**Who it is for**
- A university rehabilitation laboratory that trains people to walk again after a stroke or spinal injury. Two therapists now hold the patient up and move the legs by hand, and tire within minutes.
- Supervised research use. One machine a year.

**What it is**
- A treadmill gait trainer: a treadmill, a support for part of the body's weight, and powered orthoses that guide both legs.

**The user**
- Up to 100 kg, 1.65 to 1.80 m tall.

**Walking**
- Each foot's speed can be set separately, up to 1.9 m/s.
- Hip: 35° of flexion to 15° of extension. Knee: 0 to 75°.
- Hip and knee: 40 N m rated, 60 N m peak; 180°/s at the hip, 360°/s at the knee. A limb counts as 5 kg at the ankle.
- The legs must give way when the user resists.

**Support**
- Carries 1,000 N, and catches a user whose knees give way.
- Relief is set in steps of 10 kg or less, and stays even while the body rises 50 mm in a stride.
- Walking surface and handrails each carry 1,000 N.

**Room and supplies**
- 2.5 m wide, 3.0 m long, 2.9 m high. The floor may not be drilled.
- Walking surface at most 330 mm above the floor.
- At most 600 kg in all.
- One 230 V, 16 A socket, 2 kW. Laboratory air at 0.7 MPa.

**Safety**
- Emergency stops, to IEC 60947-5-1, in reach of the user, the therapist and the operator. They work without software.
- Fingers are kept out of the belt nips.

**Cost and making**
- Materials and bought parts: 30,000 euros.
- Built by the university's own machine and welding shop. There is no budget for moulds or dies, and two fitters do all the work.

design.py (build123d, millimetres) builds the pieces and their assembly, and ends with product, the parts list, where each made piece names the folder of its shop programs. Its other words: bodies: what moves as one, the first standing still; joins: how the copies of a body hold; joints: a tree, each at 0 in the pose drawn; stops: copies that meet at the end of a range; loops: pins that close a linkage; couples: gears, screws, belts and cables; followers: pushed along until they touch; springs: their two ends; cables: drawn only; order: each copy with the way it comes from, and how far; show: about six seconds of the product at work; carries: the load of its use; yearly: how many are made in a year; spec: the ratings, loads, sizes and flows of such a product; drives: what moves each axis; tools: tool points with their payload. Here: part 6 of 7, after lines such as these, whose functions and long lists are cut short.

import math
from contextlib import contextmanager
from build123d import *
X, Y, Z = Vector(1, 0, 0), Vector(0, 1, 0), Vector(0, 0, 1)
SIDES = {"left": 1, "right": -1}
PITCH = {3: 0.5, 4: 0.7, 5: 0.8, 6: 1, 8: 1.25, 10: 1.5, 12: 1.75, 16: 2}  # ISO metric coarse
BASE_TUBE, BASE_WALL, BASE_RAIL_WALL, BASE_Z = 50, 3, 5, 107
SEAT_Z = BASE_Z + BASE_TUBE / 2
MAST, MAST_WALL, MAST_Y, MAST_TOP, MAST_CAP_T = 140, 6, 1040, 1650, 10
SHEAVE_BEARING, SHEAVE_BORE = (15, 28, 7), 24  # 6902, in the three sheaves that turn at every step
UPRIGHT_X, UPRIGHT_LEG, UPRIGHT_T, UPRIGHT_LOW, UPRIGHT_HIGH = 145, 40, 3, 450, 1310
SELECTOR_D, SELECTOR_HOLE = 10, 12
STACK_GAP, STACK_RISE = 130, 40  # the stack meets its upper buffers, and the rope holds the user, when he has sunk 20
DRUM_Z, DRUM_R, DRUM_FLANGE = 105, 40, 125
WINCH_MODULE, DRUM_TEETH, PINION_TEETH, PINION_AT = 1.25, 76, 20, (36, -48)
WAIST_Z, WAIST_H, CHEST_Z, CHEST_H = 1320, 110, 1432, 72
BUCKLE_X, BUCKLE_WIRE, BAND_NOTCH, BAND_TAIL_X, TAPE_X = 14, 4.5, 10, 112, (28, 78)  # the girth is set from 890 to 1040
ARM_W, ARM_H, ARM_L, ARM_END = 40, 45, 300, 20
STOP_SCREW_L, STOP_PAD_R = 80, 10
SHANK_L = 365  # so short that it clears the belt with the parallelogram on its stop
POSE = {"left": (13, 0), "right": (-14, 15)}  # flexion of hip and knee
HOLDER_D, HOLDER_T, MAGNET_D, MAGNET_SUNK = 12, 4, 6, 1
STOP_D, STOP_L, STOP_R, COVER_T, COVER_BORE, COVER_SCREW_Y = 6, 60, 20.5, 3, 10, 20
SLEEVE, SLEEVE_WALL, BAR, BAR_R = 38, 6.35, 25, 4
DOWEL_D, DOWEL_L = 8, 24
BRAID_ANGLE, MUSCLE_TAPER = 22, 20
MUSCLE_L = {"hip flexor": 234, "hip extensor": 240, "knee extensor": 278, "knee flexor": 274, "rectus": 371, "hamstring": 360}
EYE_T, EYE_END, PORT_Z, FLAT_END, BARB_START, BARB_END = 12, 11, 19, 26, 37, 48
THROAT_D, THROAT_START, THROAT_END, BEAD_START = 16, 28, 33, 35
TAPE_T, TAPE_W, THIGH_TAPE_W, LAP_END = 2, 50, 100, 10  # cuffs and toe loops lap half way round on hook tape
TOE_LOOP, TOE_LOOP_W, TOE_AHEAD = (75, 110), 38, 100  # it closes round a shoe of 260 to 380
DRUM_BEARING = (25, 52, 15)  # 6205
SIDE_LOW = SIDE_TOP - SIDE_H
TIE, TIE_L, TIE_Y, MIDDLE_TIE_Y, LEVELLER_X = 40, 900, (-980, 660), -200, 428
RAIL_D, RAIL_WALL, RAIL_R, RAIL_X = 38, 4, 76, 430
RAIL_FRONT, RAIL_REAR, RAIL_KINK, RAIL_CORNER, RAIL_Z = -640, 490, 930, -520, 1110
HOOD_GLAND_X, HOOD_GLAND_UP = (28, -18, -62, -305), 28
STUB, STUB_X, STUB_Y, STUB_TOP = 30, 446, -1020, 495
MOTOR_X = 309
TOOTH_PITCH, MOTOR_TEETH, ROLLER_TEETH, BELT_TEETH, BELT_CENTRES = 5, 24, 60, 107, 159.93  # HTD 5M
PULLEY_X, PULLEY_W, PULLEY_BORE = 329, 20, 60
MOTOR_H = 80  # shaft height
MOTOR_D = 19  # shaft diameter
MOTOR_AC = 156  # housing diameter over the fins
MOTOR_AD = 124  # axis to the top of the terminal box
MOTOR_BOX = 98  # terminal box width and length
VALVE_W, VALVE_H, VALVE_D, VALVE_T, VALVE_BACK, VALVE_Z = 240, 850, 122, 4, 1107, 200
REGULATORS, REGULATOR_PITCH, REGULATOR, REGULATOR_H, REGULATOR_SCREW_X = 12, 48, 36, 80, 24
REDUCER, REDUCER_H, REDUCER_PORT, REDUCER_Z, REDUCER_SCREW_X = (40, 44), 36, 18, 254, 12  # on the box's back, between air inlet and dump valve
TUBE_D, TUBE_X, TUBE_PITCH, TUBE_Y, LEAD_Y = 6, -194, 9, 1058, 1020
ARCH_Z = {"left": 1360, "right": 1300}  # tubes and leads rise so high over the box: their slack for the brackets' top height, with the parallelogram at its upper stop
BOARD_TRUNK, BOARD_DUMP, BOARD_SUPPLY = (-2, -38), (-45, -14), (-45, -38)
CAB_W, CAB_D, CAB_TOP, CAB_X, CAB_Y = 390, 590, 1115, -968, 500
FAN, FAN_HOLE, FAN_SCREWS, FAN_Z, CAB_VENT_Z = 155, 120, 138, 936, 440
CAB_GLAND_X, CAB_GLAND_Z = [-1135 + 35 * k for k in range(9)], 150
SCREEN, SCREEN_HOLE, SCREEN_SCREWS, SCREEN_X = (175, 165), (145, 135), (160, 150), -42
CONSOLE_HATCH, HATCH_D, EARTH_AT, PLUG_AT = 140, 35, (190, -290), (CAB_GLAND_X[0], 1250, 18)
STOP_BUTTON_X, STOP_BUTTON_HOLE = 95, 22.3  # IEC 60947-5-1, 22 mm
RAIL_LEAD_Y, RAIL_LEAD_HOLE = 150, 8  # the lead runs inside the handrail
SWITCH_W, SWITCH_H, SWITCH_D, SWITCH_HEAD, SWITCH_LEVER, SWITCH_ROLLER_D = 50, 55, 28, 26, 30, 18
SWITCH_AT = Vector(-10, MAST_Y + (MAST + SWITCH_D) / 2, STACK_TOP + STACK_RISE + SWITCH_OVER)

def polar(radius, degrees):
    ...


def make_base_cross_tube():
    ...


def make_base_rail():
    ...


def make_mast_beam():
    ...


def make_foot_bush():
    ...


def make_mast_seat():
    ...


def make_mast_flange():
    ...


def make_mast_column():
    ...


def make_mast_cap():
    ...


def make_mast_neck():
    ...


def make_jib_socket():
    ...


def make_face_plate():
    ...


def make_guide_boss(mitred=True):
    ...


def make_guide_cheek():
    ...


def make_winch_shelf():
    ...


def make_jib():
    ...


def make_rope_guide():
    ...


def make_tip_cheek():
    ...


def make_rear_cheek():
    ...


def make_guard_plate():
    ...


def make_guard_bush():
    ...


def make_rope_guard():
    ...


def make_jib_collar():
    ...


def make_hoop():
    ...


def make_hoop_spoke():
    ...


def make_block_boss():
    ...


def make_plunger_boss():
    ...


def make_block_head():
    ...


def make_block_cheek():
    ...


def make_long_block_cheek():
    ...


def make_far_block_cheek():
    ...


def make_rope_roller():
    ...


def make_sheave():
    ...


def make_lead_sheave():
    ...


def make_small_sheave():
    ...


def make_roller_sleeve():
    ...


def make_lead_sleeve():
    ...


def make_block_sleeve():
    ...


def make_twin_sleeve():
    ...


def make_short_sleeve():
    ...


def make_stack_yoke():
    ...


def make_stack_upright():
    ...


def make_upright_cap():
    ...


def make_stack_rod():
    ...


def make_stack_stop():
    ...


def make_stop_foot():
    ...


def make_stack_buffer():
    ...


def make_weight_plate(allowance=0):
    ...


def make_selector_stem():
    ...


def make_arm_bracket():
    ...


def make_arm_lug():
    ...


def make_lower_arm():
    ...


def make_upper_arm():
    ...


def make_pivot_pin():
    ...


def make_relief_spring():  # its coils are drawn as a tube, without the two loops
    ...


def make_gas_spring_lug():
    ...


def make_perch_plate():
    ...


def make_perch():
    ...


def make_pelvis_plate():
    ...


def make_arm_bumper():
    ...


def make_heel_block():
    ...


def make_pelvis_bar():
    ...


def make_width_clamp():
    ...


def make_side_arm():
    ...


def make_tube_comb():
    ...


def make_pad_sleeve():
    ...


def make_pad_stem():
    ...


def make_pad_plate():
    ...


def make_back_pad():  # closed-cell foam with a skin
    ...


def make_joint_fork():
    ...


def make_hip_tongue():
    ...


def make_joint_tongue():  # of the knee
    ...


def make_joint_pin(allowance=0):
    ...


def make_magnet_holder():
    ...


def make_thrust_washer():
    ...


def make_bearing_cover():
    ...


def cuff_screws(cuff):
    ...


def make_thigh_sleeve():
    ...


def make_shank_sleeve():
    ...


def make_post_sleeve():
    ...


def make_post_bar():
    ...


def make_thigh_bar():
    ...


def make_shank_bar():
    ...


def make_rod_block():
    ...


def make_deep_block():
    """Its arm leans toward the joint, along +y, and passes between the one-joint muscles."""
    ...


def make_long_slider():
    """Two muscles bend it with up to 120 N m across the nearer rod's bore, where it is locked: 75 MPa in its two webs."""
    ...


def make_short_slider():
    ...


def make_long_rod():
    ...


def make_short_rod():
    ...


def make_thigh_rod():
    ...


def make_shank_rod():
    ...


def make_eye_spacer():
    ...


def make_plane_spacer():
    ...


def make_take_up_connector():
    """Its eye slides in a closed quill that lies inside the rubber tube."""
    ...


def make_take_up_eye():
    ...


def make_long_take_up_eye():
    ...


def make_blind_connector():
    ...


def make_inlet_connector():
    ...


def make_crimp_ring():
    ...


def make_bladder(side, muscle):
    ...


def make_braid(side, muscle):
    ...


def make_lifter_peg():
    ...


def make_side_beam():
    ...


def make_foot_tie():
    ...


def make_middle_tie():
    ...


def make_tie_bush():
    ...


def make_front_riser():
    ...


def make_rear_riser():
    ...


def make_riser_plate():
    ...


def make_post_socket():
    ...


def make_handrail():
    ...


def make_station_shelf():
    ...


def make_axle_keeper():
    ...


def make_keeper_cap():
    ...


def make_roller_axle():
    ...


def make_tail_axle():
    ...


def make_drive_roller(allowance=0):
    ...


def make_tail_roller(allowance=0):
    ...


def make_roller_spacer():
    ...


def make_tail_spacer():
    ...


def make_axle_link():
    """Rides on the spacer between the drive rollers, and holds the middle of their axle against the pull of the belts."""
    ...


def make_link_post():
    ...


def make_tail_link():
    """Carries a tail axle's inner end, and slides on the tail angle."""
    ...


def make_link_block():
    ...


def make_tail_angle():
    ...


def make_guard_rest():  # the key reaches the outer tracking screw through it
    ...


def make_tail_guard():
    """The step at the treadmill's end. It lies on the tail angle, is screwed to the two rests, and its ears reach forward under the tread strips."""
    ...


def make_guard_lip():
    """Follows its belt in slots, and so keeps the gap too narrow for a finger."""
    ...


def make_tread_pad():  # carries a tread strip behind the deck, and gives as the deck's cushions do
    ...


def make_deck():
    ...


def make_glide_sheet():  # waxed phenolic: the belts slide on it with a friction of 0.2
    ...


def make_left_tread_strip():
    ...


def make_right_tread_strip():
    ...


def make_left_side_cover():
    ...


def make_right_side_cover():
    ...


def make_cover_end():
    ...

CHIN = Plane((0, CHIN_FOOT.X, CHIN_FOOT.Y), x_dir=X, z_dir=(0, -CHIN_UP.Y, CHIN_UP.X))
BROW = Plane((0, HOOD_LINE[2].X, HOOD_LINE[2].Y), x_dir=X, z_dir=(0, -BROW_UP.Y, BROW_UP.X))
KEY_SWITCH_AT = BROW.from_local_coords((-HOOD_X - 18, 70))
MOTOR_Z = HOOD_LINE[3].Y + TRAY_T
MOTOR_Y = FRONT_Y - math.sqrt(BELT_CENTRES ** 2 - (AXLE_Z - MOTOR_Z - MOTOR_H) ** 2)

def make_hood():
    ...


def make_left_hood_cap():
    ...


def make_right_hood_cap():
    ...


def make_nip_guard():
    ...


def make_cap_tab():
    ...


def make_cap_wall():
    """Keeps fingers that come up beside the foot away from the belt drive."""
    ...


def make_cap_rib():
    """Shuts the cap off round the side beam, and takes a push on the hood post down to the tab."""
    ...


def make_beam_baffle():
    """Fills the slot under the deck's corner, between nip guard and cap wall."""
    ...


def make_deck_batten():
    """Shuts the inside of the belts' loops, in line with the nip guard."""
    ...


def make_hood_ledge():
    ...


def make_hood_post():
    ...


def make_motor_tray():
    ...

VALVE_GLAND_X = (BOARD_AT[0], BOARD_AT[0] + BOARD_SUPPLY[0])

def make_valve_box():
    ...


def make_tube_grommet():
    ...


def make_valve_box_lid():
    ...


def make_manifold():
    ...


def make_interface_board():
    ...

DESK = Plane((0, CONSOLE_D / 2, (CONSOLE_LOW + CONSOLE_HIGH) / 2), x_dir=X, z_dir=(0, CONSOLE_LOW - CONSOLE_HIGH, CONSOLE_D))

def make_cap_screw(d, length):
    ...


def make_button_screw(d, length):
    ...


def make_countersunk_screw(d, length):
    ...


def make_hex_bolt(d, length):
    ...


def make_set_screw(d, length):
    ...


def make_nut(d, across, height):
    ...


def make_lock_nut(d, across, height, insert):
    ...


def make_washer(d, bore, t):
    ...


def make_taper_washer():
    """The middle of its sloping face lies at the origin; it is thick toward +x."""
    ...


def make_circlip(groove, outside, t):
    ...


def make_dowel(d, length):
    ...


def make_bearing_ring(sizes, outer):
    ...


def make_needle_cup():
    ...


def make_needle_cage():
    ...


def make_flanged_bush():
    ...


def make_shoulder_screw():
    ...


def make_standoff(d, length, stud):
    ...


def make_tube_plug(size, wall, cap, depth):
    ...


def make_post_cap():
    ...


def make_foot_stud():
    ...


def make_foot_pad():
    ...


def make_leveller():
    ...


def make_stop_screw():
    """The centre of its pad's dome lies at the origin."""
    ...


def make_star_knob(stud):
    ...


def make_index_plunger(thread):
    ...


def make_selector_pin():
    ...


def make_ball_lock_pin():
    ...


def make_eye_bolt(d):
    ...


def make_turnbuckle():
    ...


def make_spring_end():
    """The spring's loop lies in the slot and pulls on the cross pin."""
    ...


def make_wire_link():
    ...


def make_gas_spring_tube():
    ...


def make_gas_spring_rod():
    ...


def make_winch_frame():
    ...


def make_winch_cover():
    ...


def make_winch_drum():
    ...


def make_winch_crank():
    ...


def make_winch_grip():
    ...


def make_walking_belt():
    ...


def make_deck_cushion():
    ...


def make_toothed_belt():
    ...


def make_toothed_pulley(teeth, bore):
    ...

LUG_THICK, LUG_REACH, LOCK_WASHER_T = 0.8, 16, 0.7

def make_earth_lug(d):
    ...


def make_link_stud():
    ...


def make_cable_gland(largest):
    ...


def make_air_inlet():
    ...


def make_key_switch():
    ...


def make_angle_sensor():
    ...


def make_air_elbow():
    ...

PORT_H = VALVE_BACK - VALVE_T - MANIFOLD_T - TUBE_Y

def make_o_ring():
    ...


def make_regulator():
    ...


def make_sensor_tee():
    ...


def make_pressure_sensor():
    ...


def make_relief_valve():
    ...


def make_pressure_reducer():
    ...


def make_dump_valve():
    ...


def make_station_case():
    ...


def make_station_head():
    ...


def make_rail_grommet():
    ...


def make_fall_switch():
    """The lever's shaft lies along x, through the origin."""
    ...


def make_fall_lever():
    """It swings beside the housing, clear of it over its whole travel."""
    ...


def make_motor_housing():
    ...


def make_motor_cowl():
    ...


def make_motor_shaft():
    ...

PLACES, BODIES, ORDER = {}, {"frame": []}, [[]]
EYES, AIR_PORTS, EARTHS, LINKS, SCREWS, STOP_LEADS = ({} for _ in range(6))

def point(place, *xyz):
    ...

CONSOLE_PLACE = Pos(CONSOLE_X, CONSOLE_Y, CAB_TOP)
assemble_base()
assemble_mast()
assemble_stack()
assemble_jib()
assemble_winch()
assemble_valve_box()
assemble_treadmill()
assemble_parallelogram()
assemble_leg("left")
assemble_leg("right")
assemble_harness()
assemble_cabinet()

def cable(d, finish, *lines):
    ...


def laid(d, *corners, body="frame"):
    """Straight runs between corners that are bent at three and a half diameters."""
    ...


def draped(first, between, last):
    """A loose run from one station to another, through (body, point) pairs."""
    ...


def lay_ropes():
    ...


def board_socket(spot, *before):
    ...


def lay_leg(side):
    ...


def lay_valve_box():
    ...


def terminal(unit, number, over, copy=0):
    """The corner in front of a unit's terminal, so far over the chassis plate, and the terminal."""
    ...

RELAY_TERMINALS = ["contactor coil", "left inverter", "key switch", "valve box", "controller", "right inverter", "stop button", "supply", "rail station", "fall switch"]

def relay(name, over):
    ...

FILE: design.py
def lay_cabinet():
    rear = CAB_Y + CAB_D / 2

    def into_cabinet(k, d):
        x, y = CAB_GLAND_X[k], rear + 405 - 25 * k
        return (x, y, d / 2), (x, rear + 150, d / 2), (x, rear + 70, CAB_GLAND_Z), (x, rear - 70, CAB_GLAND_Z)

    box_x, entry_z = MOTOR_X - 0.14 * MOTOR_AC - 0.62 * MOTOR_BOX, MOTOR_Z + MOTOR_H + (MOTOR_AD + MOTOR_AC / 2) / 2 - 4
    motor = lambda s, x: [(s * box_x, MOTOR_Y + s * (MOTOR_BOX / 2 + 3), entry_z), (s * box_x, MOTOR_Y + s * 95, entry_z), (x, MOTOR_Y + s * 95, entry_z)]
    inner = box_x - MOTOR_BOX / 2
    thermistor = lambda s: [(s * inner, MOTOR_Y - 20, entry_z), (HOOD_GLAND_X[1] + s * 2.1, MOTOR_Y - 20, entry_z)]
    key = [KEY_SWITCH_AT - BROW.z_dir * 30, KEY_SWITCH_AT - BROW.z_dir * 62, KEY_SWITCH_AT - BROW.z_dir * 80 + X * 95]
    # gland, and how far off its middle: the two thermistor leads share one, which has a seal with two holes
    runs = [(0, 0, 9, "#c8502a rubber", motor(1, HOOD_GLAND_X[0]), terminal("Inverter", 8, 200)),
            (1, 2.1, 4, "grey plastic", thermistor(1), terminal("Inverter", 6, 215)),
            (1, -2.1, 4, "grey plastic", thermistor(-1), terminal("Inverter", 6, 220, 1)),
            (2, 0, 9, "#c8502a rubber", motor(-1, HOOD_GLAND_X[2]), terminal("Inverter", 8, 230, 1)),
            (3, 0, 8, "black rubber", key, relay("key switch", 275))]
    for k, aside, d, finish, start, end in runs:
        gland, way_in, lane = CHIN.from_local_coords((HOOD_GLAND_X[k], HOOD_GLAND_UP)), into_cabinet(k + 5, d), -600 - 25 * k
        sag_x, sag_z = (HOOD_GLAND_X[k], 78) if k == 3 else (-9 - 10 * k, 52)
        way = [gland - CHIN.z_dir * 70, gland + CHIN.z_dir * 60, (sag_x, gland.Y + 10, sag_z), (sag_x, gland.Y + 90, 150), (sag_x, gland.Y + 560, d / 2),
               (lane, -350 - 25 * k, d / 2), (lane, way_in[0][1], d / 2), *way_in]
        cable(d, finish, laid(d, *start, *[Vector(corner) + (aside, aside) for corner in way], *end))
    for k, (d, finish, socket, end) in enumerate(((10, "grey plastic", BOARD_TRUNK, terminal("Real-time computer", 0, 260)), (8, "black rubber", BOARD_SUPPLY, relay("valve box", 245)))):
        x, y, z = VALVE_GLAND_X[k], 1140 - 25 * k, SEAT_Z + 10
        cable(d, finish, laid(d, *board_socket(socket, (x, LEAD_Y, z))[::-1], (x, y, z), (x - 60, y + 60, d / 2), *into_cabinet(k + 2, d), *end))
    # the rail station's lead goes down the rear post, past its cross bolt
    start, way_in, corner, post = STOP_LEADS["frame"], into_cabinet(4, 4), 0.6 * RAIL_R, Vector(9 - RAIL_X, RAIL_REAR)
    hole = Vector(-RAIL_X, RAIL_LEAD_Y, RAIL_Z + 5)
    cable(4, "black rubber", laid(4, start, start + Y * 20, start + (0, 20, -55), hole - Z * 42, hole, post + (0, -corner, RAIL_Z), post + Z * (RAIL_Z - corner),
                                  post + Z * (SIDE_LOW - 30), (-575, RAIL_REAR, 2), (-575, way_in[0][1], 2), *way_in, *relay("rail station", 300)))
    # the pelvis station's lead follows the left leg's tubes to the fall switch, and from there one lead goes down inside the stack's right upright
    start, entries = STOP_LEADS["pelvis"], [SWITCH_AT + (s * SWITCH_W / 4, 0, SWITCH_HEAD / 2 + SWITCH_H) for s in (1, -1)]
    near = laid(4, start, start - X * 18, start + (-18, 50, 0), body="pelvis")
    far = laid(4, (-82, MAST_Y, entries[0].Z + 60), (-82, SWITCH_AT.Y, entries[0].Z + 60), entries[0] + Z * 60, entries[0])
    cable(4, "black rubber", near, draped(near[-1], [("pelvis", (90, 570, 1215)), ("pelvis", (5, 700, 1210)), ("frame", (-85, 870, ARCH_Z["left"] - 40))], far[0]), far[1:])
    upright = Vector(UPRIGHT_LEG / 2 - UPRIGHT_X, SWITCH_AT.Y + 10)
    cable(4, "black rubber", laid(4, entries[1], entries[1] + Z * 35, upright + Z * (entries[1].Z + 35), upright + Z * 80, upright + (0, 100, 2),
                                  *into_cabinet(1, 4), *relay("fall switch", 315)))
    cable(9, "black rubber", laid(9, PLUG_AT, *into_cabinet(0, 9)[1:], *terminal("Circuit breaker", 0, 290)))
    links = [(7, ("Circuit breaker", 3), ("Contactor", 0)), (6, ("Circuit breaker", 2), ("Power supply", 9)), (7, ("Contactor", 2), ("Inverter", 0)),
             (7, ("Contactor", 3), ("Inverter", 0, 1)), (5, ("Power supply", 2), ("Real-time computer", 9)),
             (4, ("Real-time computer", 3), ("Inverter", 3)), (4, ("Real-time computer", 4), ("Inverter", 3, 1))]
    switched = {"supply": ("Power supply", 0), "contactor coil": ("Contactor", 4), "controller": ("Real-time computer", 2),
                "left inverter": ("Inverter", 4), "right inverter": ("Inverter", 4, 1)}
    links += [(4, ("Safety relay", RELAY_TERMINALS.index(name)), other) for name, other in switched.items()]
    for k, (d, a, b) in enumerate(links):
        cable(d, "black plastic" if d > 5 else "blue plastic", laid(d, *terminal(*a[:2], 170 + 8 * k, *a[2:])[::-1], *terminal(*b[:2], 170 + 8 * k, *b[2:])))
    for k, earth in enumerate(("chassis", "shell", "panel")):
        cable(3, "green plastic", laid(3, *terminal("Circuit breaker", 1, 100 + 12 * k)[::-1], *EARTHS[earth]))
    _, corner, lug = EARTHS["treadmill"]
    cable(3, "green plastic", laid(3, (inner, corner.Y, entry_z), (corner.X, corner.Y, entry_z), corner, lug))
    fan = Vector(CAB_X - 52, CAB_Y - CAB_D / 2 + 40, FAN_Z - 52)
    cable(4, "blue plastic", laid(4, fan, fan + Y * 40, *terminal("Power supply", 4, 225)))
    desk, hatch = CONSOLE_PLACE * DESK.location, point(CONSOLE_PLACE, 0, CONSOLE_HATCH, 0)
    for s, x, depth, end in ((-1, SCREEN_X, 35, terminal("Real-time computer", 6, 160)), (1, STOP_BUTTON_X, 44, relay("stop button", 150))):
        cable(4, "grey plastic", laid(4, point(desk, x, 0, -depth), point(desk, x, 0, -depth - 20), hatch + (s * 6, 0, 25), hatch + (s * 6, 0, -60), *end))


lay_ropes()
lay_leg("left")
lay_leg("right")
lay_valve_box()
lay_cabinet()


# ---------------------------------------------------------------- Pieces

STEEL, SHEET, ALUMINIUM = "mild steel S235", "steel DC01", "aluminium 6061-T6"
WHITE, DARK, PALE, GREY = "#ece7e1 paint", "#262b28 paint", "#c3c6be paint", "#b6b7a9 paint"
MADE = [
    (STEEL, WHITE, "Base cross tube, Base rail, Mast beam, Foot bush, Mast seat, Mast flange, Mast column, Mast cap, Mast neck, Jib socket, Face plate, Guide boss, "
                   "Winch shelf, Tip cheek, Rear cheek, Guard plate, Rope guard, Jib collar, Hoop, Hoop spoke, Block boss, Plunger boss, Block head, Block cheek, "
                   "Long block cheek, Far block cheek, Runner cheek, Guide cheek, Rope keeper, Stack yoke, Stack upright, Upright cap, Stack stop, Stop foot, "
                   "Spreader eye, Arm bracket, Arm lug, Perch plate, Perch"),
    (STEEL, DARK, "Side beam, Foot tie, Middle tie, Tie bush, Post socket, Axle keeper, Beam baffle, Link post, Tail angle, Guard rest, Motor tray, Cap tab, Cap rib, Hood post"),
    (STEEL, "blackened steel", "Weight plate"),
    ("structural steel S355", WHITE, "Jib, Spreader"),
    ("structural steel S355", "black paint", "Handrail"),
    (STEEL, "black paint", "Station shelf"),
    (STEEL, "zinc steel", "Roller sleeve, Runner sleeve, Lead sleeve, Block sleeve, Twin sleeve, Short sleeve, Drive roller, Tail roller, "
                          "Roller spacer, Axle link, Keeper cap, Tail axle, Tail link, Link block, Tail spacer"),
    (STEEL, GREY, "Chassis post, Panel post"),
    (SHEET, DARK, "Hood, Left hood cap, Right hood cap, Hood ledge, Cap wall, Nip guard, Tail guard, Guard lip, Plinth half"),
    (SHEET, PALE, "Left side cover, Right side cover, Cover end"),
    (SHEET, GREY, "Cabinet shell, Cabinet floor, Cabinet roof, Cabinet panel, Console desk, Console side"),
    (SHEET, WHITE, "Valve box lid"),
    ("steel C45", "zinc steel", "Stack rod, Selector stem, Take-up eye, Long take-up eye"),
    ("steel C45", "blackened steel", "Roller axle, Pivot pin"),
    ("case-hardening steel 16MnCr5", "steel", "Joint pin"),
    ("alloy steel 42CrMo4", "zinc steel", "Inner anchor, Double anchor, Long rod, Short rod, Thigh rod, Shank rod, Hip tongue, Joint tongue"),  # from quenched and tempered bar
    ("spring steel", "steel", "Relief spring"),
    (ALUMINIUM, "aluminium", "Gas spring lug, Pelvis plate, Pelvis bar, Width clamp, Side arm, Heel block, Pad sleeve, Pad stem, Pad plate, "
                             "Bearing cover, Thigh sleeve, Shank sleeve, Post sleeve, Shank bar, Rod block, Eye spacer, Plane spacer, Magnet holder, Lifter peg, "
                             "Thigh cuff stem, Knee cuff stem, Calf cuff stem, Ankle cuff stem, Manifold, Riser plate"),
    (ALUMINIUM, WHITE, "Upper arm, Lower arm"),
    (ALUMINIUM, "#9b9c94 paint", "Front riser, Rear riser"),
    (ALUMINIUM, "black anodised", "Deep block, Inlet connector, Blind connector, Take-up connector"),
    ("aluminium 7075-T6", "black anodised", "Long slider, Short slider"),
    ("aluminium 7075-T6", "aluminium", "Joint fork, Post bar, Thigh bar"),
    ("aluminium 5052-H32", WHITE, "Valve box"),
    ("aluminium 5052-H32", "black paint", "Thigh cuff shell, Knee cuff shell, Calf cuff shell, Ankle cuff shell"),
    ("aluminium 5052-H32", "#47484a paint", "Left tread strip, Right tread strip"),
    ("aluminium 5052-H32", "aluminium", "Sensor cradle, Chassis plate"),
    ("copper", "black oxide", "Crimp ring"),
    ("acetal (POM)", "black plastic", "Rope roller, Sheave, Lead sheave, Running sheave, Small sheave, Guard bush, Rope guide, Tube comb, Thrust washer"),
    ("plywood", "black paint", "Deck, Deck batten"),
    ("rubber NR", "black rubber", "Stack buffer, Arm bumper, Tube grommet, Tread pad"),
    ("phenolic laminate", "black plastic", "Glide sheet"),
    ("foam", "black foam", "Back pad, Hip pad"),
    ("fabric", "black fabric", "Shoulder strap, Strap tail, Chest band, Waist band, Leg loop, Leg tab, Thigh cuff band, Knee cuff band, Calf cuff band, Ankle cuff band, "
                               "Lifter tab, Foot lifter, Toe loop"),
    ("FR4", "green plastic", "Interface board"),
]


def bought(name, material, finish, grams=None, *threads, **words):
    return {"bought": name, "material": material, "finish": finish, **({"grams": grams} if grams else {}), **({"threads": threads} if threads else {}), **words}


def thread(male, d, start, end, pitch=None):
    """start, end: points, or heights on the z axis."""
    start, end = (Z * p if isinstance(p, (int, float)) else p for p in (start, end))
    return {"male": male, "d": d, "pitch": pitch or PITCH[d], "from": start, "to": end}


MOTOR = "IEC foot motor 80 B3, 0.75 kW, 1400 rpm, three-phase 230 V"
NEEDLE_BEARING = "drawn cup needle bearing HK2016, 20 x 26 x 16"
WINCH = "hand winch 250 kg with load brake, spur gearbox 3.8:1, for 3 to 4 mm rope"
GAS_SPRING = "gas spring with eyes 10/22, stroke 100, 600 N extended and 810 N compressed, with extension rod"
FOOT = "levelling foot M16, base 145 with rubber pad, 800 kg"
TOUCH_PANEL = "touch panel 5.7 inch, 24 V 7 W"
STOP_BUTTON = "one-piece mushroom emergency stop switch for a 22 mm hole, two NC contacts, 24 V 3 A"
STOP_STATION = "slim emergency stop station 85 x 40, 32 mm mushroom head, two NC contacts, 24 V 3 A"
FALL_SWITCH = "position switch EN 50047 with sprung roller lever, two NC contacts with positive opening, two cable entries, 24 V 3 A"
BOUGHT = {
    "Lock nut M8": {"bought": "ISO7040 M8"},
    "Lock nut M10": {"bought": "ISO7040 M10"},
    "Clinch nut": {"bought": "CLINCH M4"},
    "Link stud": {"bought": "ROD M8x60"},
    "Thin nut M16": {"bought": "ISO4035 M16"},
    "Washer M10": {"bought": "ISO7089 M10"},
    "Thin nut M12": {"bought": "ISO4035 M12"},
    "Sheave bearing inner ring": {"bought": "BEARING 6902"},
    "Sheave bearing outer ring": {"bought": "BEARING 6902"},
    "Block dowel": {"bought": "ISO2338 8x24"},
    "O-ring": {"bought": "ORING 7x1.5"},
    "Roller bearing inner ring": {"bought": "BEARING 6205"},
    "Roller bearing outer ring": {"bought": "BEARING 6205"},
    "Needle cup": bought(NEEDLE_BEARING, "case-hardening steel 16MnCr5", "steel", 10.5),
    "Needle cage": bought(NEEDLE_BEARING, "bearing steel 100Cr6", "steel", 8.5),
    "Stop pin": bought("hardened dowel pin 6 m6 x 60, steel, ISO 8734", "bearing steel 100Cr6", "steel"),
    "Sensor magnet": bought("encoder disc magnet 6 x 3, neodymium, diametrically magnetised", "NdFeB", "nickel", 0.6),
    "Ball lock pin": bought("ball lock pin 5 x 20, T handle, stainless, 10 kN double shear", "stainless steel 304", "steel", 14),
    "Hatch grommet": bought("rubber grommet for a 35 mm hole, 35 x 28, 1.5 mm panel", "rubber", "black rubber", 5.3, flexible=True),
    "Large washer": bought("large washer ISO 7093 M8", STEEL, "zinc steel"),
    "Circlip 12": bought("external circlip DIN 471 12 x 1", "spring steel", "blackened steel", flexible=True),
    "Circlip 25": bought("external circlip DIN 471 25 x 1.2", "spring steel", "blackened steel", flexible=True),
    "Stem pin": bought("spring pin ISO 8752 12 x 80", "spring steel", "blackened steel", 45),
    "Flanged bush": bought("flanged composite bush 12 x 14 x 12, flange 20", "mild steel strip with sintered bronze and PTFE lining", "steel", 4.9),
    "Shoulder screw": bought("shoulder screw ISO 7379 8 x 10, M6", "alloy steel 42CrMo4", "blackened steel", 11, thread(True, 6, 0, -9)),
    "Board standoff": bought("hexagon standoff M3 x 10, male and female", "brass C360", "nickel", 2, thread(True, 3, 0, -5), thread(False, 3, 10, 2.5)),
    "Lid standoff": bought("hexagon standoff M4 x 118, male and female", "brass C360", "nickel", 40, thread(True, 4, 0, -6), thread(False, 4, 118, 108)),
    "Thread plug": bought("nylon grub screw M8 x 8", "PA6", "#ece7e1 plastic", None, thread(True, 8, 0, -8)),
    "Base plug": bought("tube plug 50 x 50", "LDPE", "#ece7e1 plastic"),
    "Hood post plug": bought("tube plug 30 x 30", "LDPE", "black plastic"),
    "Spreader plug": bought("tube plug, round 30", "LDPE", "#ece7e1 plastic"),
    "Post cap": bought(f"soft tube cap {SLEEVE} x {SLEEVE}", "TPU", "#d9d49a plastic"),
    "Foot stud": bought(FOOT, STEEL, "zinc steel", 750, thread(True, 16, 60, SEAT_Z - 4)),
    "Foot pad": bought(FOOT, "rubber NBR", "black rubber", 340),
    "Leveller": bought("levelling foot M16 x 60, base 40, 500 kg", STEEL, "blackened steel", 210, thread(True, 16, 14, 75)),
    "Star knob": bought("star knob 32, M6x40 stud, DIN 6336", "PA6-GF30", "black plastic", 20, thread(True, 6, 0, -40)),
    "Width knob": bought("star knob 32, M6x12 stud, DIN 6336", "PA6-GF30", "black plastic", 15, thread(True, 6, 0, -12)),
    "Face plunger": bought("index plunger M12, pin 6", STEEL, "#1d2140 plastic", 60, thread(True, 12, 0, -9.5)),
    "Jib plunger": bought("index plunger M12, pin 6, long", STEEL, "black plastic", 75, thread(True, 12, 0, -31)),
    "Selector pin": bought("weight stack pin 10 x 90", STEEL, "zinc steel", 80),
    "Selector magnet": bought("ring magnet 16 x 10 x 3, neodymium", "NdFeB", "nickel", 3),
    "Eye bolt": bought("eye bolt DIN 580 M10", STEEL, "zinc steel", 100, thread(True, 10, 0, -17)),
    "Taper washer": bought("square taper washer DIN 435 for M10, 14%", STEEL, "zinc steel"),
    "Stop screw": bought("stop screw M12 x 80 with domed polyurethane pad 20", STEEL, "zinc steel", 70, thread(True, 12, STOP_SCREW_L, 2)),
    "Turnbuckle": bought("turnbuckle M6 with shackle and swaged terminal for 2 mm wire", "stainless steel 316", "chrome", 110),
    "Snap hook": bought("snap hook 80 x 8 with spring gate, 250 kg", "stainless steel 316", "chrome"),
    "Hook gate": bought("snap hook 80 x 8 with spring gate, 250 kg", "stainless steel 316", "chrome"),
    "Harness ring": bought("welded harness ring 60 x 6", "stainless steel 316", "chrome"),
    "Strap adjuster": bought("cam buckle clip for 45 mm webbing", "zinc", "black paint", 60),
    "Lifter buckle": bought("cam buckle clip for 25 mm webbing", "zinc", "black paint", 30),
    "Spring end": bought("swaged fork terminal for 2 mm wire, pin 5", STEEL, "zinc steel"),
    "Wire link": bought("quick link 4 x 55 with screw gate", "stainless steel 316", "chrome"),
    "Wire ferrule": bought("swaged sleeve for 2 mm wire", "copper", "nickel"),
    "Gas spring tube": bought(GAS_SPRING, STEEL, "black paint", 150),
    "Gas spring rod": bought(GAS_SPRING, "steel C45", "chrome", 290),
    "Winch frame": bought(WINCH, STEEL, WHITE, 1150),
    "Winch cover": bought(WINCH, STEEL, WHITE, 400),
    "Winch drum": bought(WINCH, STEEL, "zinc steel", 2200),
    "Winch crank": bought(WINCH, STEEL, "zinc steel", 650),
    "Winch grip": bought(WINCH, "PA6", "black plastic", 60),
    "Motor housing": bought(MOTOR, "aluminium", "grey paint", 6460),
    "Motor cowl": bought(MOTOR, "mild steel", "black paint", 285),
    "Motor shaft": bought(MOTOR, "steel C45", "steel", 2755),
    "Motor pulley": bought("timing pulley HTD 5M, 24 teeth, 15 mm belt, bore 19 H7, keyway, M4 set screw hole", STEEL, "steel", None, thread(False, 4, X * -16, X * -MOTOR_D / 2)),
    "Roller pulley": bought("timing pulley HTD 5M, 60 teeth, 15 mm belt, bore 60 H7", ALUMINIUM, "aluminium"),
    "Toothed belt": bought("timing belt HTD 5M, 15 wide, 535 long", "rubber", "black rubber", 28, flexible=True),
    "Walking belt": bought("endless treadmill belt 315 wide, 2 thick, 3330 long, with low-friction polyester underside", "rubber", "#2d2f31 rubber", flexible=True),
    "Deck cushion": bought("rubber buffer mount 25 x 20 M6, stud 18 mm and tapped hole", "rubber NR", "black rubber", 28, thread(True, 6, 0, -18), thread(False, 6, 20, 14)),
    "Cable gland": bought("cable gland M16 x 1.5, cable 5 to 10", "brass C360", "nickel", 25, thread(True, 16, 0, -11, 1.5)),
    "Small cable gland": bought("cable gland M16 x 1.5 with reducing seal, cable 2 to 7", "brass C360", "nickel", 25, thread(True, 16, 0, -11, 1.5)),
    "Air inlet": bought("bulkhead air coupling M16 x 1.5, push-in 8 mm", "brass C360", "nickel", 35, thread(True, 16, 0, -16, 1.5)),
    "Key switch": bought("key switch 16 mm, three positions, 24 V 2 A", "zinc", "chrome", 35, thread(True, 16, 0, -30, 1.5)),
    "Gland nut": bought("lock nut M16 x 1.5", "brass C360", "nickel", 4, thread(False, 16, 0, 4, 1.5)),
    "Angle sensor": bought("contactless Hall angle sensor 20 mm, 5 V 10 mA", "PBT-GF30", "black plastic", 15),
    "Inertial sensor": bought("inertial sensor, 5 V 30 mA, RS-485, M12 socket", "ABS", "black plastic", 90, *[thread(False, 4, (0, y, 0), (0, y, 8)) for y in (-15, 15)]),
    "Sensor plug": bought("angled push-pull connector plug M12, keyed, overmoulded", "brass C360", "#d8362a plastic", 12),
    "Air elbow": bought("compact push-in banjo elbow, M5 stud, for 6 mm air tube, 10 bar", "brass C360", "nickel", 7, thread(True, 5, 0, -4)),
    "Regulator": bought("electro-pneumatic regulator valve 0 to 0.5 MPa, 24 V 3 W, vents without power", "aluminium A380", "grey paint", 250,
                        thread(False, 9.73, (REGULATOR / 2, 0, PORT_H), (REGULATOR / 2 - 8, 0, PORT_H), 0.907)),
    "Sensor tee": bought("push-in run tee G1/8, 6 mm tube, swivelling", "PBT-GF30", "black plastic", 12, thread(True, 9.73, 0, -6, 0.907)),
    "Pressure sensor": bought("pressure sensor 0 to 1 MPa, 6 mm stem, 24 V 15 mA", "PBT-GF30", "white plastic", 8),
    "Relief valve": bought("relief valve G1/4, set to 0.65 MPa", "brass C360", "nickel", 45, thread(True, 13.16, 0, -8, 1.337)),
    "Pressure reducer": bought("pressure reducer, G1/4 size with push-in 8 mm ports, lockable knob, set to 0.6 MPa", "aluminium A380", "grey paint", 300,
                               *[thread(False, 4, (x, 0, 0), (x, 0, 10)) for x in (-REDUCER_SCREW_X, REDUCER_SCREW_X)]),
    "Dump valve": bought("pneumatic solenoid valve 3/2, G1/4, 24 V 3 W, vents at rest", "aluminium A380", "aluminium", 190, thread(True, 13.16, 0, -10, 1.337)),
    "Mains plug": bought("earthed mains plug 230 V 16 A, moulded on its cord", "PVC", "black plastic", 60),
    "Inverter": bought("frequency inverter 230 V, 0.75 kW, 4.2 A, sensorless vector control, thermistor input, fault contact", "PC-ABS V0", "dark grey plastic", 1400),
    "Power supply": bought("enclosed power supply 230 V to 24 V, 150 W", "aluminium 5052-H32", "aluminium", 480),
    "Contactor": bought("contactor 25 A 230 V, coil 24 V", "PA6-GF30 V0", "grey plastic", 400),
    "Safety relay": bought("safety relay 24 V, two channels, monitored reset, three instant contacts 6 A", "PA6-GF30 V0", "yellow plastic", 600),
    "Circuit breaker": bought("residual-current circuit breaker and main switch, two poles, 230 V 16 A 30 mA, with earth terminal", "PA6-GF30 V0", "white plastic", 220),
    "Real-time computer": bought("real-time controller 24 V 40 W, isolated: 16 analogue outputs, 24 inputs, RS-485", ALUMINIUM, "aluminium", 3200),
    "Filter fan": bought("filter fan 150, 24 V 4 W", "ABS V0", "#b9b7a4 plastic", 550,
                         *[thread(False, 4, (x, y, 0), (x, y, 9)) for x in (-FAN_SCREWS / 2, FAN_SCREWS / 2) for y in (-FAN_SCREWS / 2, FAN_SCREWS / 2)]),
    "Touch panel": bought(TOUCH_PANEL, "PC-ABS V0", "#25282c plastic", 750,
                          *[thread(False, 4, (sx * SCREEN_SCREWS[0] / 2, sy * SCREEN_SCREWS[1] / 2, 0), (sx * SCREEN_SCREWS[0] / 2, sy * SCREEN_SCREWS[1] / 2, 7))
                            for sx in (-1, 1) for sy in (-1, 1)]),
    "Touch glass": bought(TOUCH_PANEL, "glass", "#aeb6b8 plastic", 30),
    "Stop button body": bought(STOP_BUTTON, "PA6", "black plastic", 42, thread(True, 22, 0, -13, 1.5)),
    "Stop button head": bought(STOP_BUTTON, "PA6", "red plastic", 14),
    "Stop button nut": bought("fixing ring M22 x 1.5", "PA6", "grey plastic", 4, thread(False, 22, 0, 6, 1.5)),
    "Stop station case": bought(STOP_STATION, "PA6", "yellow plastic", 70),
    "Stop station head": bought(STOP_STATION, "PA6", "red plastic", 10),
    "Rail grommet": bought("rubber grommet for an 8 mm hole, 5 mm panel", "rubber", "black rubber", flexible=True),
    "Fall switch": bought(FALL_SWITCH, "PA6-GF30", "grey plastic", 85),
    "Fall switch lever": bought(FALL_SWITCH, "PA6-GF30", "black plastic", 5),
    "Stop button disc": bought("yellow backing disc 60 for a 22 mm button", "PVC", "yellow plastic"),
}
for size in (4, 6):
    BOUGHT[f"Earth lug M{size}"] = bought(f"ring terminal DIN 46234 for M{size}, 2.5 mm2", "copper", "nickel")
    BOUGHT[f"Lock washer M{size}"] = bought(f"serrated lock washer DIN 6798 A for M{size}", "spring steel", "zinc steel")  # drawn flat, without its teeth
for name, width in (("Chest", CHEST_H - 2 * BAND_NOTCH), ("Waist", WAIST_H - 2 * BAND_NOTCH)):
    BOUGHT |= {f"{name} buckle {half}": bought(f"two-part hook buckle for a {width} mm belt", "stainless steel 304", "chrome") for half in ("hook", "eye")}
    BOUGHT[f"{name} tape"] = bought("sew-on hook and loop tape 50 wide, cut to length", "fabric", "black fabric")
for name, width in (("Thigh cuff", THIGH_TAPE_W), ("Knee cuff", TAPE_W), ("Calf cuff", TAPE_W), ("Ankle cuff", TAPE_W), ("Toe", TOE_LOOP_W)):
    BOUGHT[f"{name} tape"] = bought(f"sew-on hook and loop tape {width} wide, 8 N/cm2 in shear, cut to length", "fabric", "black fabric")
for muscle, free_length in MUSCLE_L.items():  # tube and braid are sold by the metre; each is cut longer by what lies under the two rings
    tube_cut, braid_cut = (free_length + 2 * (BARB_END - start) for start in (BARB_START, THROAT_START))
    for leg in ("Left", "Right"):
        BOUGHT[f"{leg} {muscle} bladder"] = bought(f"rubber tube 16 x 20, cut {tube_cut} long", "rubber NR", "black rubber", flexible=True)
        BOUGHT[f"{leg} {muscle} braid"] = bought(f"expandable braided sleeve 22, cut {braid_cut} long at a braid angle of {BRAID_ANGLE} degrees", "PET",
                                                 "#b5271d plastic" if "hip" in muscle else "#17191b plastic", flexible=True)
PIECES = {name: {"folder": name.lower().replace(" ", "_").replace("-", "_"), "material": material, "finish": finish} for material, finish, names in MADE for name in names.split(", ")}
PIECES["Foot bush"]["threads"] = [thread(False, 16, 0, BASE_TUBE)]
PIECES["Tie bush"]["threads"] = [thread(False, 16, 0, TIE)]
PIECES["Lifter peg"]["threads"] = [thread(True, 5, 0, -10)]
PIECES["Shank bar"]["threads"] = [thread(False, 5, (BAR / 2, 0, SHANK_L - down), (-BAR / 2, 0, SHANK_L - down)) for down in cuff_screws("Ankle")]

STRIDE = [(22, 3, 0), (15, 14, 4), (2, 6, 6), (-10, 5, 5), (-16, 16, 0), (0, 52, 4), (22, 62, 6), (30, 28, 5)]
CRANK_PER_MM = 2 * DRUM_TEETH / PINION_TEETH / math.radians(DRUM_R)


def walking(frame):
    move = {"parallelogram": STRIDE[frame % 8][2], "counterweight": 2 * polar(ARM_L, STRIDE[frame % 8][2])[1]}
    for (side, (hip, knee)), lag in zip(POSE.items(), (0, 4)):
        now = STRIDE[(frame + lag) % 8]
        move |= {f"{side} hip": now[0] - hip, f"{side} knee": now[1] - knee, f"{side} belt": 230 * (frame + 1)}
    return {"move": move, "seconds": 0.45, "steady": True}


SAG_ANGLE, CLEAR_ANGLE = -math.degrees(math.asin(STACK_RISE / 2 / ARM_L)), 16
SAG_KNEES = {f"{side} knee": walking(0)["move"][f"{side} knee"] + 20 for side in SIDES}
SHOW = [*map(walking, range(9)), {"move": {"counterweight": -STACK_RISE, "parallelogram": SAG_ANGLE, **SAG_KNEES}, "seconds": 0.5},
        {"move": {"parallelogram": CLEAR_ANGLE, "crank": polar(ARM_L, CLEAR_ANGLE)[1] * CRANK_PER_MM}, "seconds": 2}]


def copies(piece, part):
    return [place * part for place in PLACES[piece]]


if __name__ == "__main__":
    assembly = Compound(children=[
        *copies("Mast beam", make_mast_beam()),  # Mast beam
        *copies("Mast seat", make_mast_seat()),  # Mast seat
        *copies("Base rail", make_base_rail()),  # Base rail
        *copies("Base cross tube", make_base_cross_tube()),  # Base cross tube
        *copies("Foot bush", make_foot_bush()),  # Foot bush

        *copies("Base plug", make_tube_plug(BASE_TUBE, BASE_WALL, 4, 12)),  # Base plug
        *copies("Foot stud", make_foot_stud()),  # Foot stud
        *copies("Foot pad", make_foot_pad()),  # Foot pad
        *copies("Thin nut M16", make_nut(16, 24, 8)),  # Thin nut M16
        *copies("Mast flange", make_mast_flange()),  # Mast flange
        *copies("Mast column", make_mast_column()),  # Mast column
        *copies("Mast cap", make_mast_cap()),  # Mast cap
        *copies("Jib socket", make_jib_socket()),  # Jib socket
        *copies("Mast neck", make_mast_neck()),  # Mast neck
        *copies("Plunger boss", make_plunger_boss()),  # Plunger boss
        *copies("Guide boss", make_guide_boss()),  # Guide boss
        *copies("Guide cheek", make_guide_cheek()),  # Guide cheek
        *copies("Stack yoke", make_stack_yoke()),  # Stack yoke
        *copies("Stack stop", make_stack_stop()),  # Stack stop
        *copies("Stop foot", make_stop_foot()),  # Stop foot
        *copies("Rope guard", make_rope_guard()),  # Rope guard
        *copies("Stack upright", make_stack_upright()),  # Stack upright
        *copies("Upright cap", make_upright_cap()),  # Upright cap
        *copies("Hex bolt M12x25", make_hex_bolt(12, 25)),  # Hex bolt M12x25
        *copies("Face plate", make_face_plate()),  # Face plate
        *copies("Button screw M6x16", make_button_screw(6, 16)),  # Button screw M6x16
        *copies("Face plunger", make_index_plunger(9.5)),  # Face plunger
        *copies("Thread plug", make_set_screw(8, 8)),  # Thread plug
        *copies("Fall switch", make_fall_switch()),  # Fall switch
        *copies("Fall switch lever", make_fall_lever()),  # Fall switch lever
        *copies("Cap screw M4x35", make_cap_screw(4, 35)),  # Cap screw M4x35
        *copies("Stack buffer", make_stack_buffer()),  # Stack buffer
        *copies("Weight plate", make_weight_plate()),  # Weight plate
        *copies("Selector stem", make_selector_stem()),  # Selector stem
        *copies("Stem pin", make_dowel(SELECTOR_HOLE, 80)),  # Stem pin
        *copies("Selector magnet", make_washer(16, SELECTOR_D, 3)),  # Selector magnet
        *copies("Selector pin", make_selector_pin()),  # Selector pin
        *copies("Eye bolt", make_eye_bolt(10)),  # Eye bolt
        *copies("Stack rod", make_stack_rod()),  # Stack rod
        *copies("Large washer", make_washer(24, 8.4, 2)),  # Large washer
        *copies("Hex bolt M8x16", make_hex_bolt(8, 16)),  # Hex bolt M8x16
        *copies("Jib", make_jib()),  # Jib
        *copies("Jib collar", make_jib_collar()),  # Jib collar
        *copies("Block boss", make_block_boss()),  # Block boss
        *copies("Hoop spoke", make_hoop_spoke()),  # Hoop spoke
        *copies("Hoop", make_hoop()),  # Hoop
        *copies("Tip cheek", make_tip_cheek()),  # Tip cheek
        *copies("Rear cheek", make_rear_cheek()),  # Rear cheek
        *copies("Guard plate", make_guard_plate()),  # Guard plate
        *copies("Guard bush", make_guard_bush()),  # Guard bush
        *copies("Rope guide", make_rope_guide()),  # Rope guide
        *copies("Button screw M4x12", make_button_screw(4, 12)),  # Button screw M4x12
        *copies("Roller sleeve", make_roller_sleeve()),  # Roller sleeve
        *copies("Rope roller", make_rope_roller()),  # Rope roller
        *copies("Sheave bearing outer ring", make_bearing_ring(SHEAVE_BEARING, outer=True)),  # Sheave bearing outer ring
        *copies("Sheave bearing inner ring", make_bearing_ring(SHEAVE_BEARING, outer=False)),  # Sheave bearing inner ring
        *copies("Hex bolt M10x100", make_hex_bolt(10, 100)),  # Hex bolt M10x100
        *copies("Lock nut M10", make_lock_nut(10, 16, 8.4, 3)),  # Lock nut M10
        *copies("Hex bolt M10x16", make_hex_bolt(10, 16)),  # Hex bolt M10x16
        *copies("Jib plunger", make_index_plunger(31)),  # Jib plunger
        *copies("Block head", make_block_head()),  # Block head
        *copies("Block cheek", make_block_cheek()),  # Block cheek
        *copies("Cap screw M10x30", make_cap_screw(10, 30)),  # Cap screw M10x30
        *copies("Block sleeve", make_block_sleeve()),  # Block sleeve
        *copies("Sheave", make_sheave()),  # Sheave
        *copies("Hex bolt M10x55", make_hex_bolt(10, 55)),  # Hex bolt M10x55
        *copies("Long block cheek", make_long_block_cheek()),  # Long block cheek
        *copies("Far block cheek", make_far_block_cheek()),  # Far block cheek
        *copies("Lead sleeve", make_lead_sleeve()),  # Lead sleeve
        *copies("Lead sheave", make_lead_sheave()),  # Lead sheave
        *copies("Taper washer", make_taper_washer()),  # Taper washer
        *copies("Hex bolt M10x65", make_hex_bolt(10, 65)),  # Hex bolt M10x65
        *copies("Twin sleeve", make_twin_sleeve()),  # Twin sleeve
        *copies("Small sheave", make_small_sheave()),  # Small sheave
        *copies("Short sleeve", make_short_sleeve()),  # Short sleeve
        *copies("Washer M10", make_washer(20, 10.5, 2)),  # Washer M10
        *copies("Hex bolt M10x30", make_hex_bolt(10, 30)),  # Hex bolt M10x30
        *copies("Winch shelf", make_winch_shelf()),  # Winch shelf
        *copies("Hex bolt M6x12", make_hex_bolt(6, 12)),  # Hex bolt M6x12
        *copies("Winch frame", make_winch_frame()),  # Winch frame
        *copies("Winch cover", make_winch_cover()),  # Winch cover
        *copies("Winch drum", make_winch_drum()),  # Winch drum
        *copies("Winch crank", make_winch_crank()),  # Winch crank
        *copies("Winch grip", make_winch_grip()),  # Winch grip
        *copies("Lock nut M8", make_lock_nut(8, 13, 6.8, 2.4)),  # Lock nut M8
        *copies("Hex bolt M8x20", make_hex_bolt(8, 20)),  # Hex bolt M8x20
        *copies("Valve box", make_valve_box()),  # Valve box
        *copies("Tube grommet", make_tube_grommet()),  # Tube grommet
        *copies("Cable gland", make_cable_gland(10)),  # Cable gland
        *copies("Small cable gland", make_cable_gland(7)),  # Small cable gland
        *copies("Gland nut", make_nut(16, 20, 4)),  # Gland nut
        *copies("Air inlet", make_air_inlet()),  # Air inlet
        *copies("Pressure reducer", make_pressure_reducer()),  # Pressure reducer
        *copies("Manifold", make_manifold()),  # Manifold
        *copies("Relief valve", make_relief_valve()),  # Relief valve
        *copies("Dump valve", make_dump_valve()),  # Dump valve
        *copies("O-ring", make_o_ring()),  # O-ring
        *copies("Regulator", make_regulator()),  # Regulator
        *copies("Button screw M4x14", make_button_screw(4, 14)),  # Button screw M4x14
        *copies("Sensor tee", make_sensor_tee()),  # Sensor tee
        *copies("Pressure sensor", make_pressure_sensor()),  # Pressure sensor
        *copies("Cap screw M4x30", make_cap_screw(4, 30)),  # Cap screw M4x30
        *copies("Board standoff", make_standoff(3, 10, 5)),  # Board standoff
        *copies("Interface board", make_interface_board()),  # Interface board
        *copies("Button screw M3x6", make_button_screw(3, 6)),  # Button screw M3x6
        *copies("Lid standoff", make_standoff(4, VALVE_D - VALVE_T, 6)),  # Lid standoff
        *copies("Valve box lid", make_valve_box_lid()),  # Valve box lid
        *copies("Button screw M4x8", make_button_screw(4, 8)),  # Button screw M4x8
        *copies("Front riser", make_front_riser()),  # Front riser
        *copies("Rear riser", make_rear_riser()),  # Rear riser
        *copies("Riser plate", make_riser_plate()),  # Riser plate
        *copies("Middle tie", make_middle_tie()),  # Middle tie
        *copies("Side beam", make_side_beam()),  # Side beam
        *copies("Foot tie", make_foot_tie()),  # Foot tie
        *copies("Motor tray", make_motor_tray()),  # Motor tray
        *copies("Nip guard", make_nip_guard()),  # Nip guard
        *copies("Link post", make_link_post()),  # Link post
        *copies("Tail angle", make_tail_angle()),  # Tail angle
        *copies("Tie bush", make_tie_bush()),  # Tie bush
        *copies("Post socket", make_post_socket()),  # Post socket
        *copies("Beam baffle", make_beam_baffle()),  # Beam baffle
        *copies("Axle keeper", make_axle_keeper()),  # Axle keeper
        *copies("Guard rest", make_guard_rest()),  # Guard rest
        *copies("Leveller", make_leveller()),  # Leveller
        *copies("Roller axle", make_roller_axle()),  # Roller axle
        *copies("Roller spacer", make_roller_spacer()),  # Roller spacer
        *copies("Axle link", make_axle_link()),  # Axle link
        *copies("Link stud", make_link_stud()),  # Link stud
        *copies("Drive roller", make_drive_roller()),  # Drive roller
        *copies("Roller bearing outer ring", make_bearing_ring(DRUM_BEARING, outer=True)),  # Roller bearing outer ring
        *copies("Roller bearing inner ring", make_bearing_ring(DRUM_BEARING, outer=False)),  # Roller bearing inner ring
        *copies("Roller pulley", make_toothed_pulley(ROLLER_TEETH, PULLEY_BORE)),  # Roller pulley
        *copies("Circlip 25", make_circlip(23.9, 30, 1.2)),  # Circlip 25
        *copies("Cap screw M8x60", make_cap_screw(8, 60)),  # Cap screw M8x60
        *copies("Keeper cap", make_keeper_cap()),  # Keeper cap
        *copies("Countersunk screw M5x12", make_countersunk_screw(5, 12)),  # Countersunk screw M5x12
        *copies("Tail link", make_tail_link()),  # Tail link
        *copies("Tail axle", make_tail_axle()),  # Tail axle
        *copies("Link block", make_link_block()),  # Link block
        *copies("Tail spacer", make_tail_spacer()),  # Tail spacer
        *copies("Cap screw M8x45", make_cap_screw(8, 45)),  # Cap screw M8x45
        *copies("Tail roller", make_tail_roller()),  # Tail roller
        *copies("Tail guard", make_tail_guard()),  # Tail guard
        *copies("Guard lip", make_guard_lip()),  # Guard lip
        *copies("Tread pad", make_tread_pad()),  # Tread pad
        *copies("Button screw M5x8", make_button_screw(5, 8)),  # Button screw M5x8
        *copies("Deck cushion", make_deck_cushion()),  # Deck cushion
        *copies("Deck", make_deck()),  # Deck
        *copies("Glide sheet", make_glide_sheet()),  # Glide sheet
        *copies("Deck batten", make_deck_batten()),  # Deck batten
        *copies("Countersunk screw M6x30", make_countersunk_screw(6, 30)),  # Countersunk screw M6x30
        *copies("Lock washer M4", make_washer(8, 4.3, LOCK_WASHER_T)),  # Lock washer M4
        *copies("Earth lug M4", make_earth_lug(4)),  # Earth lug M4
        *copies("Cap screw M4x6", make_cap_screw(4, 6)),  # Cap screw M4x6
        *copies("Walking belt", make_walking_belt()),  # Walking belt
        *copies("Left tread strip", make_left_tread_strip()),  # Left tread strip
        *copies("Motor housing", make_motor_housing()),  # Motor housing
        *copies("Motor cowl", make_motor_cowl()),  # Motor cowl
        *copies("Motor shaft", make_motor_shaft()),  # Motor shaft
        *copies("Motor pulley", make_toothed_pulley(MOTOR_TEETH, MOTOR_D)),  # Motor pulley
        *copies("Set screw M4x6", make_set_screw(4, 6)),  # Set screw M4x6
        *copies("Toothed belt", make_toothed_belt()),  # Toothed belt
        *copies("Right tread strip", make_right_tread_strip()),  # Right tread strip
        *copies("Hex bolt M8x25", make_hex_bolt(8, 25)),  # Hex bolt M8x25
        *copies("Left side cover", make_left_side_cover()),  # Left side cover
        *copies("Cover end", make_cover_end()),  # Cover end
        *copies("Handrail", make_handrail()),  # Handrail
        *copies("Station shelf", make_station_shelf()),  # Station shelf
        *copies("Stop station case", make_station_case()),  # Stop station case
        *copies("Stop station head", make_station_head()),  # Stop station head
        *copies("Cap screw M4x40", make_cap_screw(4, 40)),  # Cap screw M4x40
        *copies("Rail grommet", make_rail_grommet()),  # Rail grommet
        *copies("Hex bolt M8x65", make_hex_bolt(8, 65)),  # Hex bolt M8x65
        *copies("Set screw M8x12", make_set_screw(8, 12)),  # Set screw M8x12
        *copies("Left hood cap", make_left_hood_cap()),  # Left hood cap
        *copies("Cap tab", make_cap_tab()),  # Cap tab
        *copies("Cap rib", make_cap_rib()),  # Cap rib
        *copies("Cap wall", make_cap_wall()),  # Cap wall
        *copies("Hood ledge", make_hood_ledge()),  # Hood ledge
        *copies("Hood post", make_hood_post()),  # Hood post
        *copies("Hood post plug", make_tube_plug(STUB, 2, 4, 12)),  # Hood post plug
        *copies("Cap screw M5x16", make_cap_screw(5, 16)),  # Cap screw M5x16
        *copies("Right side cover", make_right_side_cover()),  # Right side cover
        *copies("Right hood cap", make_right_hood_cap()),  # Right hood cap
        *copies("Key switch", make_key_switch()),  # Key switch
        *copies("Hood", make_hood()),  # Hood
        *copies("Arm bracket", make_arm_bracket()),  # Arm bracket
        *copies("Arm lug", make_arm_lug()),  # Arm lug
        *copies("Cap screw M8x16", make_cap_screw(8, 16)),  # Cap screw M8x16
        *copies("Lower arm", make_lower_arm()),  # Lower arm
        *copies("Flanged bush", make_flanged_bush()),  # Flanged bush
        *copies("Upper arm", make_upper_arm()),  # Upper arm
        *copies("Gas spring lug", make_gas_spring_lug()),  # Gas spring lug
        *copies("Cap screw M8x20", make_cap_screw(8, 20)),  # Cap screw M8x20
        *copies("Pivot pin", make_pivot_pin()),  # Pivot pin
        *copies("Circlip 12", make_circlip(11.5, 16, 1)),  # Circlip 12
        *copies("Pelvis bar", make_pelvis_bar()),  # Pelvis bar
        *copies("Pelvis plate", make_pelvis_plate()),  # Pelvis plate
        *copies("Pad sleeve", make_pad_sleeve()),  # Pad sleeve
        *copies("Heel block", make_heel_block()),  # Heel block
        *copies("Stop screw", make_stop_screw()),  # Stop screw
        *copies("Thin nut M12", make_nut(12, 18, 6)),  # Thin nut M12
        *copies("Arm bumper", make_arm_bumper()),  # Arm bumper
        *copies("Pad stem", make_pad_stem()),  # Pad stem
        *copies("Pad plate", make_pad_plate()),  # Pad plate
        *copies("Cap screw M6x12", make_cap_screw(6, 12)),  # Cap screw M6x12
        *copies("Back pad", make_back_pad()),  # Back pad
        *copies("Perch plate", make_perch_plate()),  # Perch plate
        *copies("Perch", make_perch()),  # Perch
        *copies("Gas spring tube", make_gas_spring_tube()),  # Gas spring tube
        *copies("Gas spring rod", make_gas_spring_rod()),  # Gas spring rod
        *copies("Shoulder screw", make_shoulder_screw()),  # Shoulder screw
        *copies("Turnbuckle", make_turnbuckle()),  # Turnbuckle
        *copies("Spring end", make_spring_end()),  # Spring end
        *copies("Relief spring", make_relief_spring()),  # Relief spring
        *copies("Wire link", make_wire_link()),  # Wire link
        *copies("Wire ferrule", make_washer(6, 2, 10)),  # Wire ferrule
        *copies("Width clamp", make_width_clamp()),  # Width clamp
        *copies("Side arm", make_side_arm()),  # Side arm
        *copies("Post sleeve", make_post_sleeve()),  # Post sleeve
        *copies("Post cap", make_post_cap()),  # Post cap
        *copies("Post bar", make_post_bar()),  # Post bar
        *copies("Star knob", make_star_knob(40)),  # Star knob
        *copies("Joint fork", make_joint_fork()),  # Joint fork
        *copies("Button screw M5x30", make_button_screw(5, 30)),  # Button screw M5x30
        *copies("Needle cup", make_needle_cup()),  # Needle cup
        *copies("Needle cage", make_needle_cage()),  # Needle cage
        *copies("Hip tongue", make_hip_tongue()),  # Hip tongue
        *copies("Joint tongue", make_joint_tongue()),  # Joint tongue
        *copies("Thrust washer", make_thrust_washer()),  # Thrust washer
        *copies("Stop pin", make_dowel(STOP_D, STOP_L)),  # Stop pin
        *copies("Joint pin", make_joint_pin()),  # Joint pin
        *copies("Set screw M5x12", make_set_screw(5, 12)),  # Set screw M5x12
        *copies("Magnet holder", make_magnet_holder()),  # Magnet holder
        *copies("Sensor magnet", make_dowel(MAGNET_D, 3)),  # Sensor magnet
        *copies("Bearing cover", make_bearing_cover()),  # Bearing cover
        *copies("Angle sensor", make_angle_sensor()),  # Angle sensor
        *copies("Thigh sleeve", make_thigh_sleeve()),  # Thigh sleeve
        *copies("Thigh bar", make_thigh_bar()),  # Thigh bar
        *copies("Shank sleeve", make_shank_sleeve()),  # Shank sleeve
        *copies("Shank bar", make_shank_bar()),  # Shank bar
        *copies("Width knob", make_star_knob(12)),  # Width knob
        *copies("Tube comb", make_tube_comb()),  # Tube comb
        *copies("Cap screw M4x45", make_cap_screw(4, 45)),  # Cap screw M4x45
        *copies("Lifter peg", make_lifter_peg()),  # Lifter peg
        *copies("Deep block", make_deep_block()),  # Deep block
        *copies("Cap screw M6x40", make_cap_screw(6, 40)),  # Cap screw M6x40
        *copies("Block dowel", make_dowel(DOWEL_D, DOWEL_L)),  # Block dowel
        *copies("Button screw M6x25", make_button_screw(6, 25)),  # Button screw M6x25
        *copies("Short rod", make_short_rod()),  # Short rod
        *copies("Thigh rod", make_thigh_rod()),  # Thigh rod
        *copies("Button screw M5x25", make_button_screw(5, 25)),  # Button screw M5x25
        *copies("Button screw M5x20", make_button_screw(5, 20)),  # Button screw M5x20
        *copies("Long slider", make_long_slider()),  # Long slider
        *copies("Rod block", make_rod_block()),  # Rod block
        *copies("Button screw M6x35", make_button_screw(6, 35)),  # Button screw M6x35
        *copies("Long rod", make_long_rod()),  # Long rod
        *copies("Short slider", make_short_slider()),  # Short slider
        *copies("Shank rod", make_shank_rod()),  # Shank rod
        *copies("Eye spacer", make_eye_spacer()),  # Eye spacer
        *copies("Plane spacer", make_plane_spacer()),  # Plane spacer
        *copies("Inlet connector", make_inlet_connector()),  # Inlet connector
        *copies("Left hip flexor bladder", make_bladder("left", "hip flexor")),  # Left hip flexor bladder
        *copies("Left hip flexor braid", make_braid("left", "hip flexor")),  # Left hip flexor braid
        *copies("Blind connector", make_blind_connector()),  # Blind connector
        *copies("Crimp ring", make_crimp_ring()),  # Crimp ring
        *copies("Air elbow", make_air_elbow()),  # Air elbow
        *copies("Take-up connector", make_take_up_connector()),  # Take-up connector
        *copies("Take-up eye", make_take_up_eye()),  # Take-up eye
        *copies("Long take-up eye", make_long_take_up_eye()),  # Long take-up eye
        *copies("Ball lock pin", make_ball_lock_pin()),  # Ball lock pin
        *copies("Left hip extensor bladder", make_bladder("left", "hip extensor")),  # Left hip extensor bladder
        *copies("Left hip extensor braid", make_braid("left", "hip extensor")),  # Left hip extensor braid
        *copies("Left knee extensor bladder", make_bladder("left", "knee extensor")),  # Left knee extensor bladder
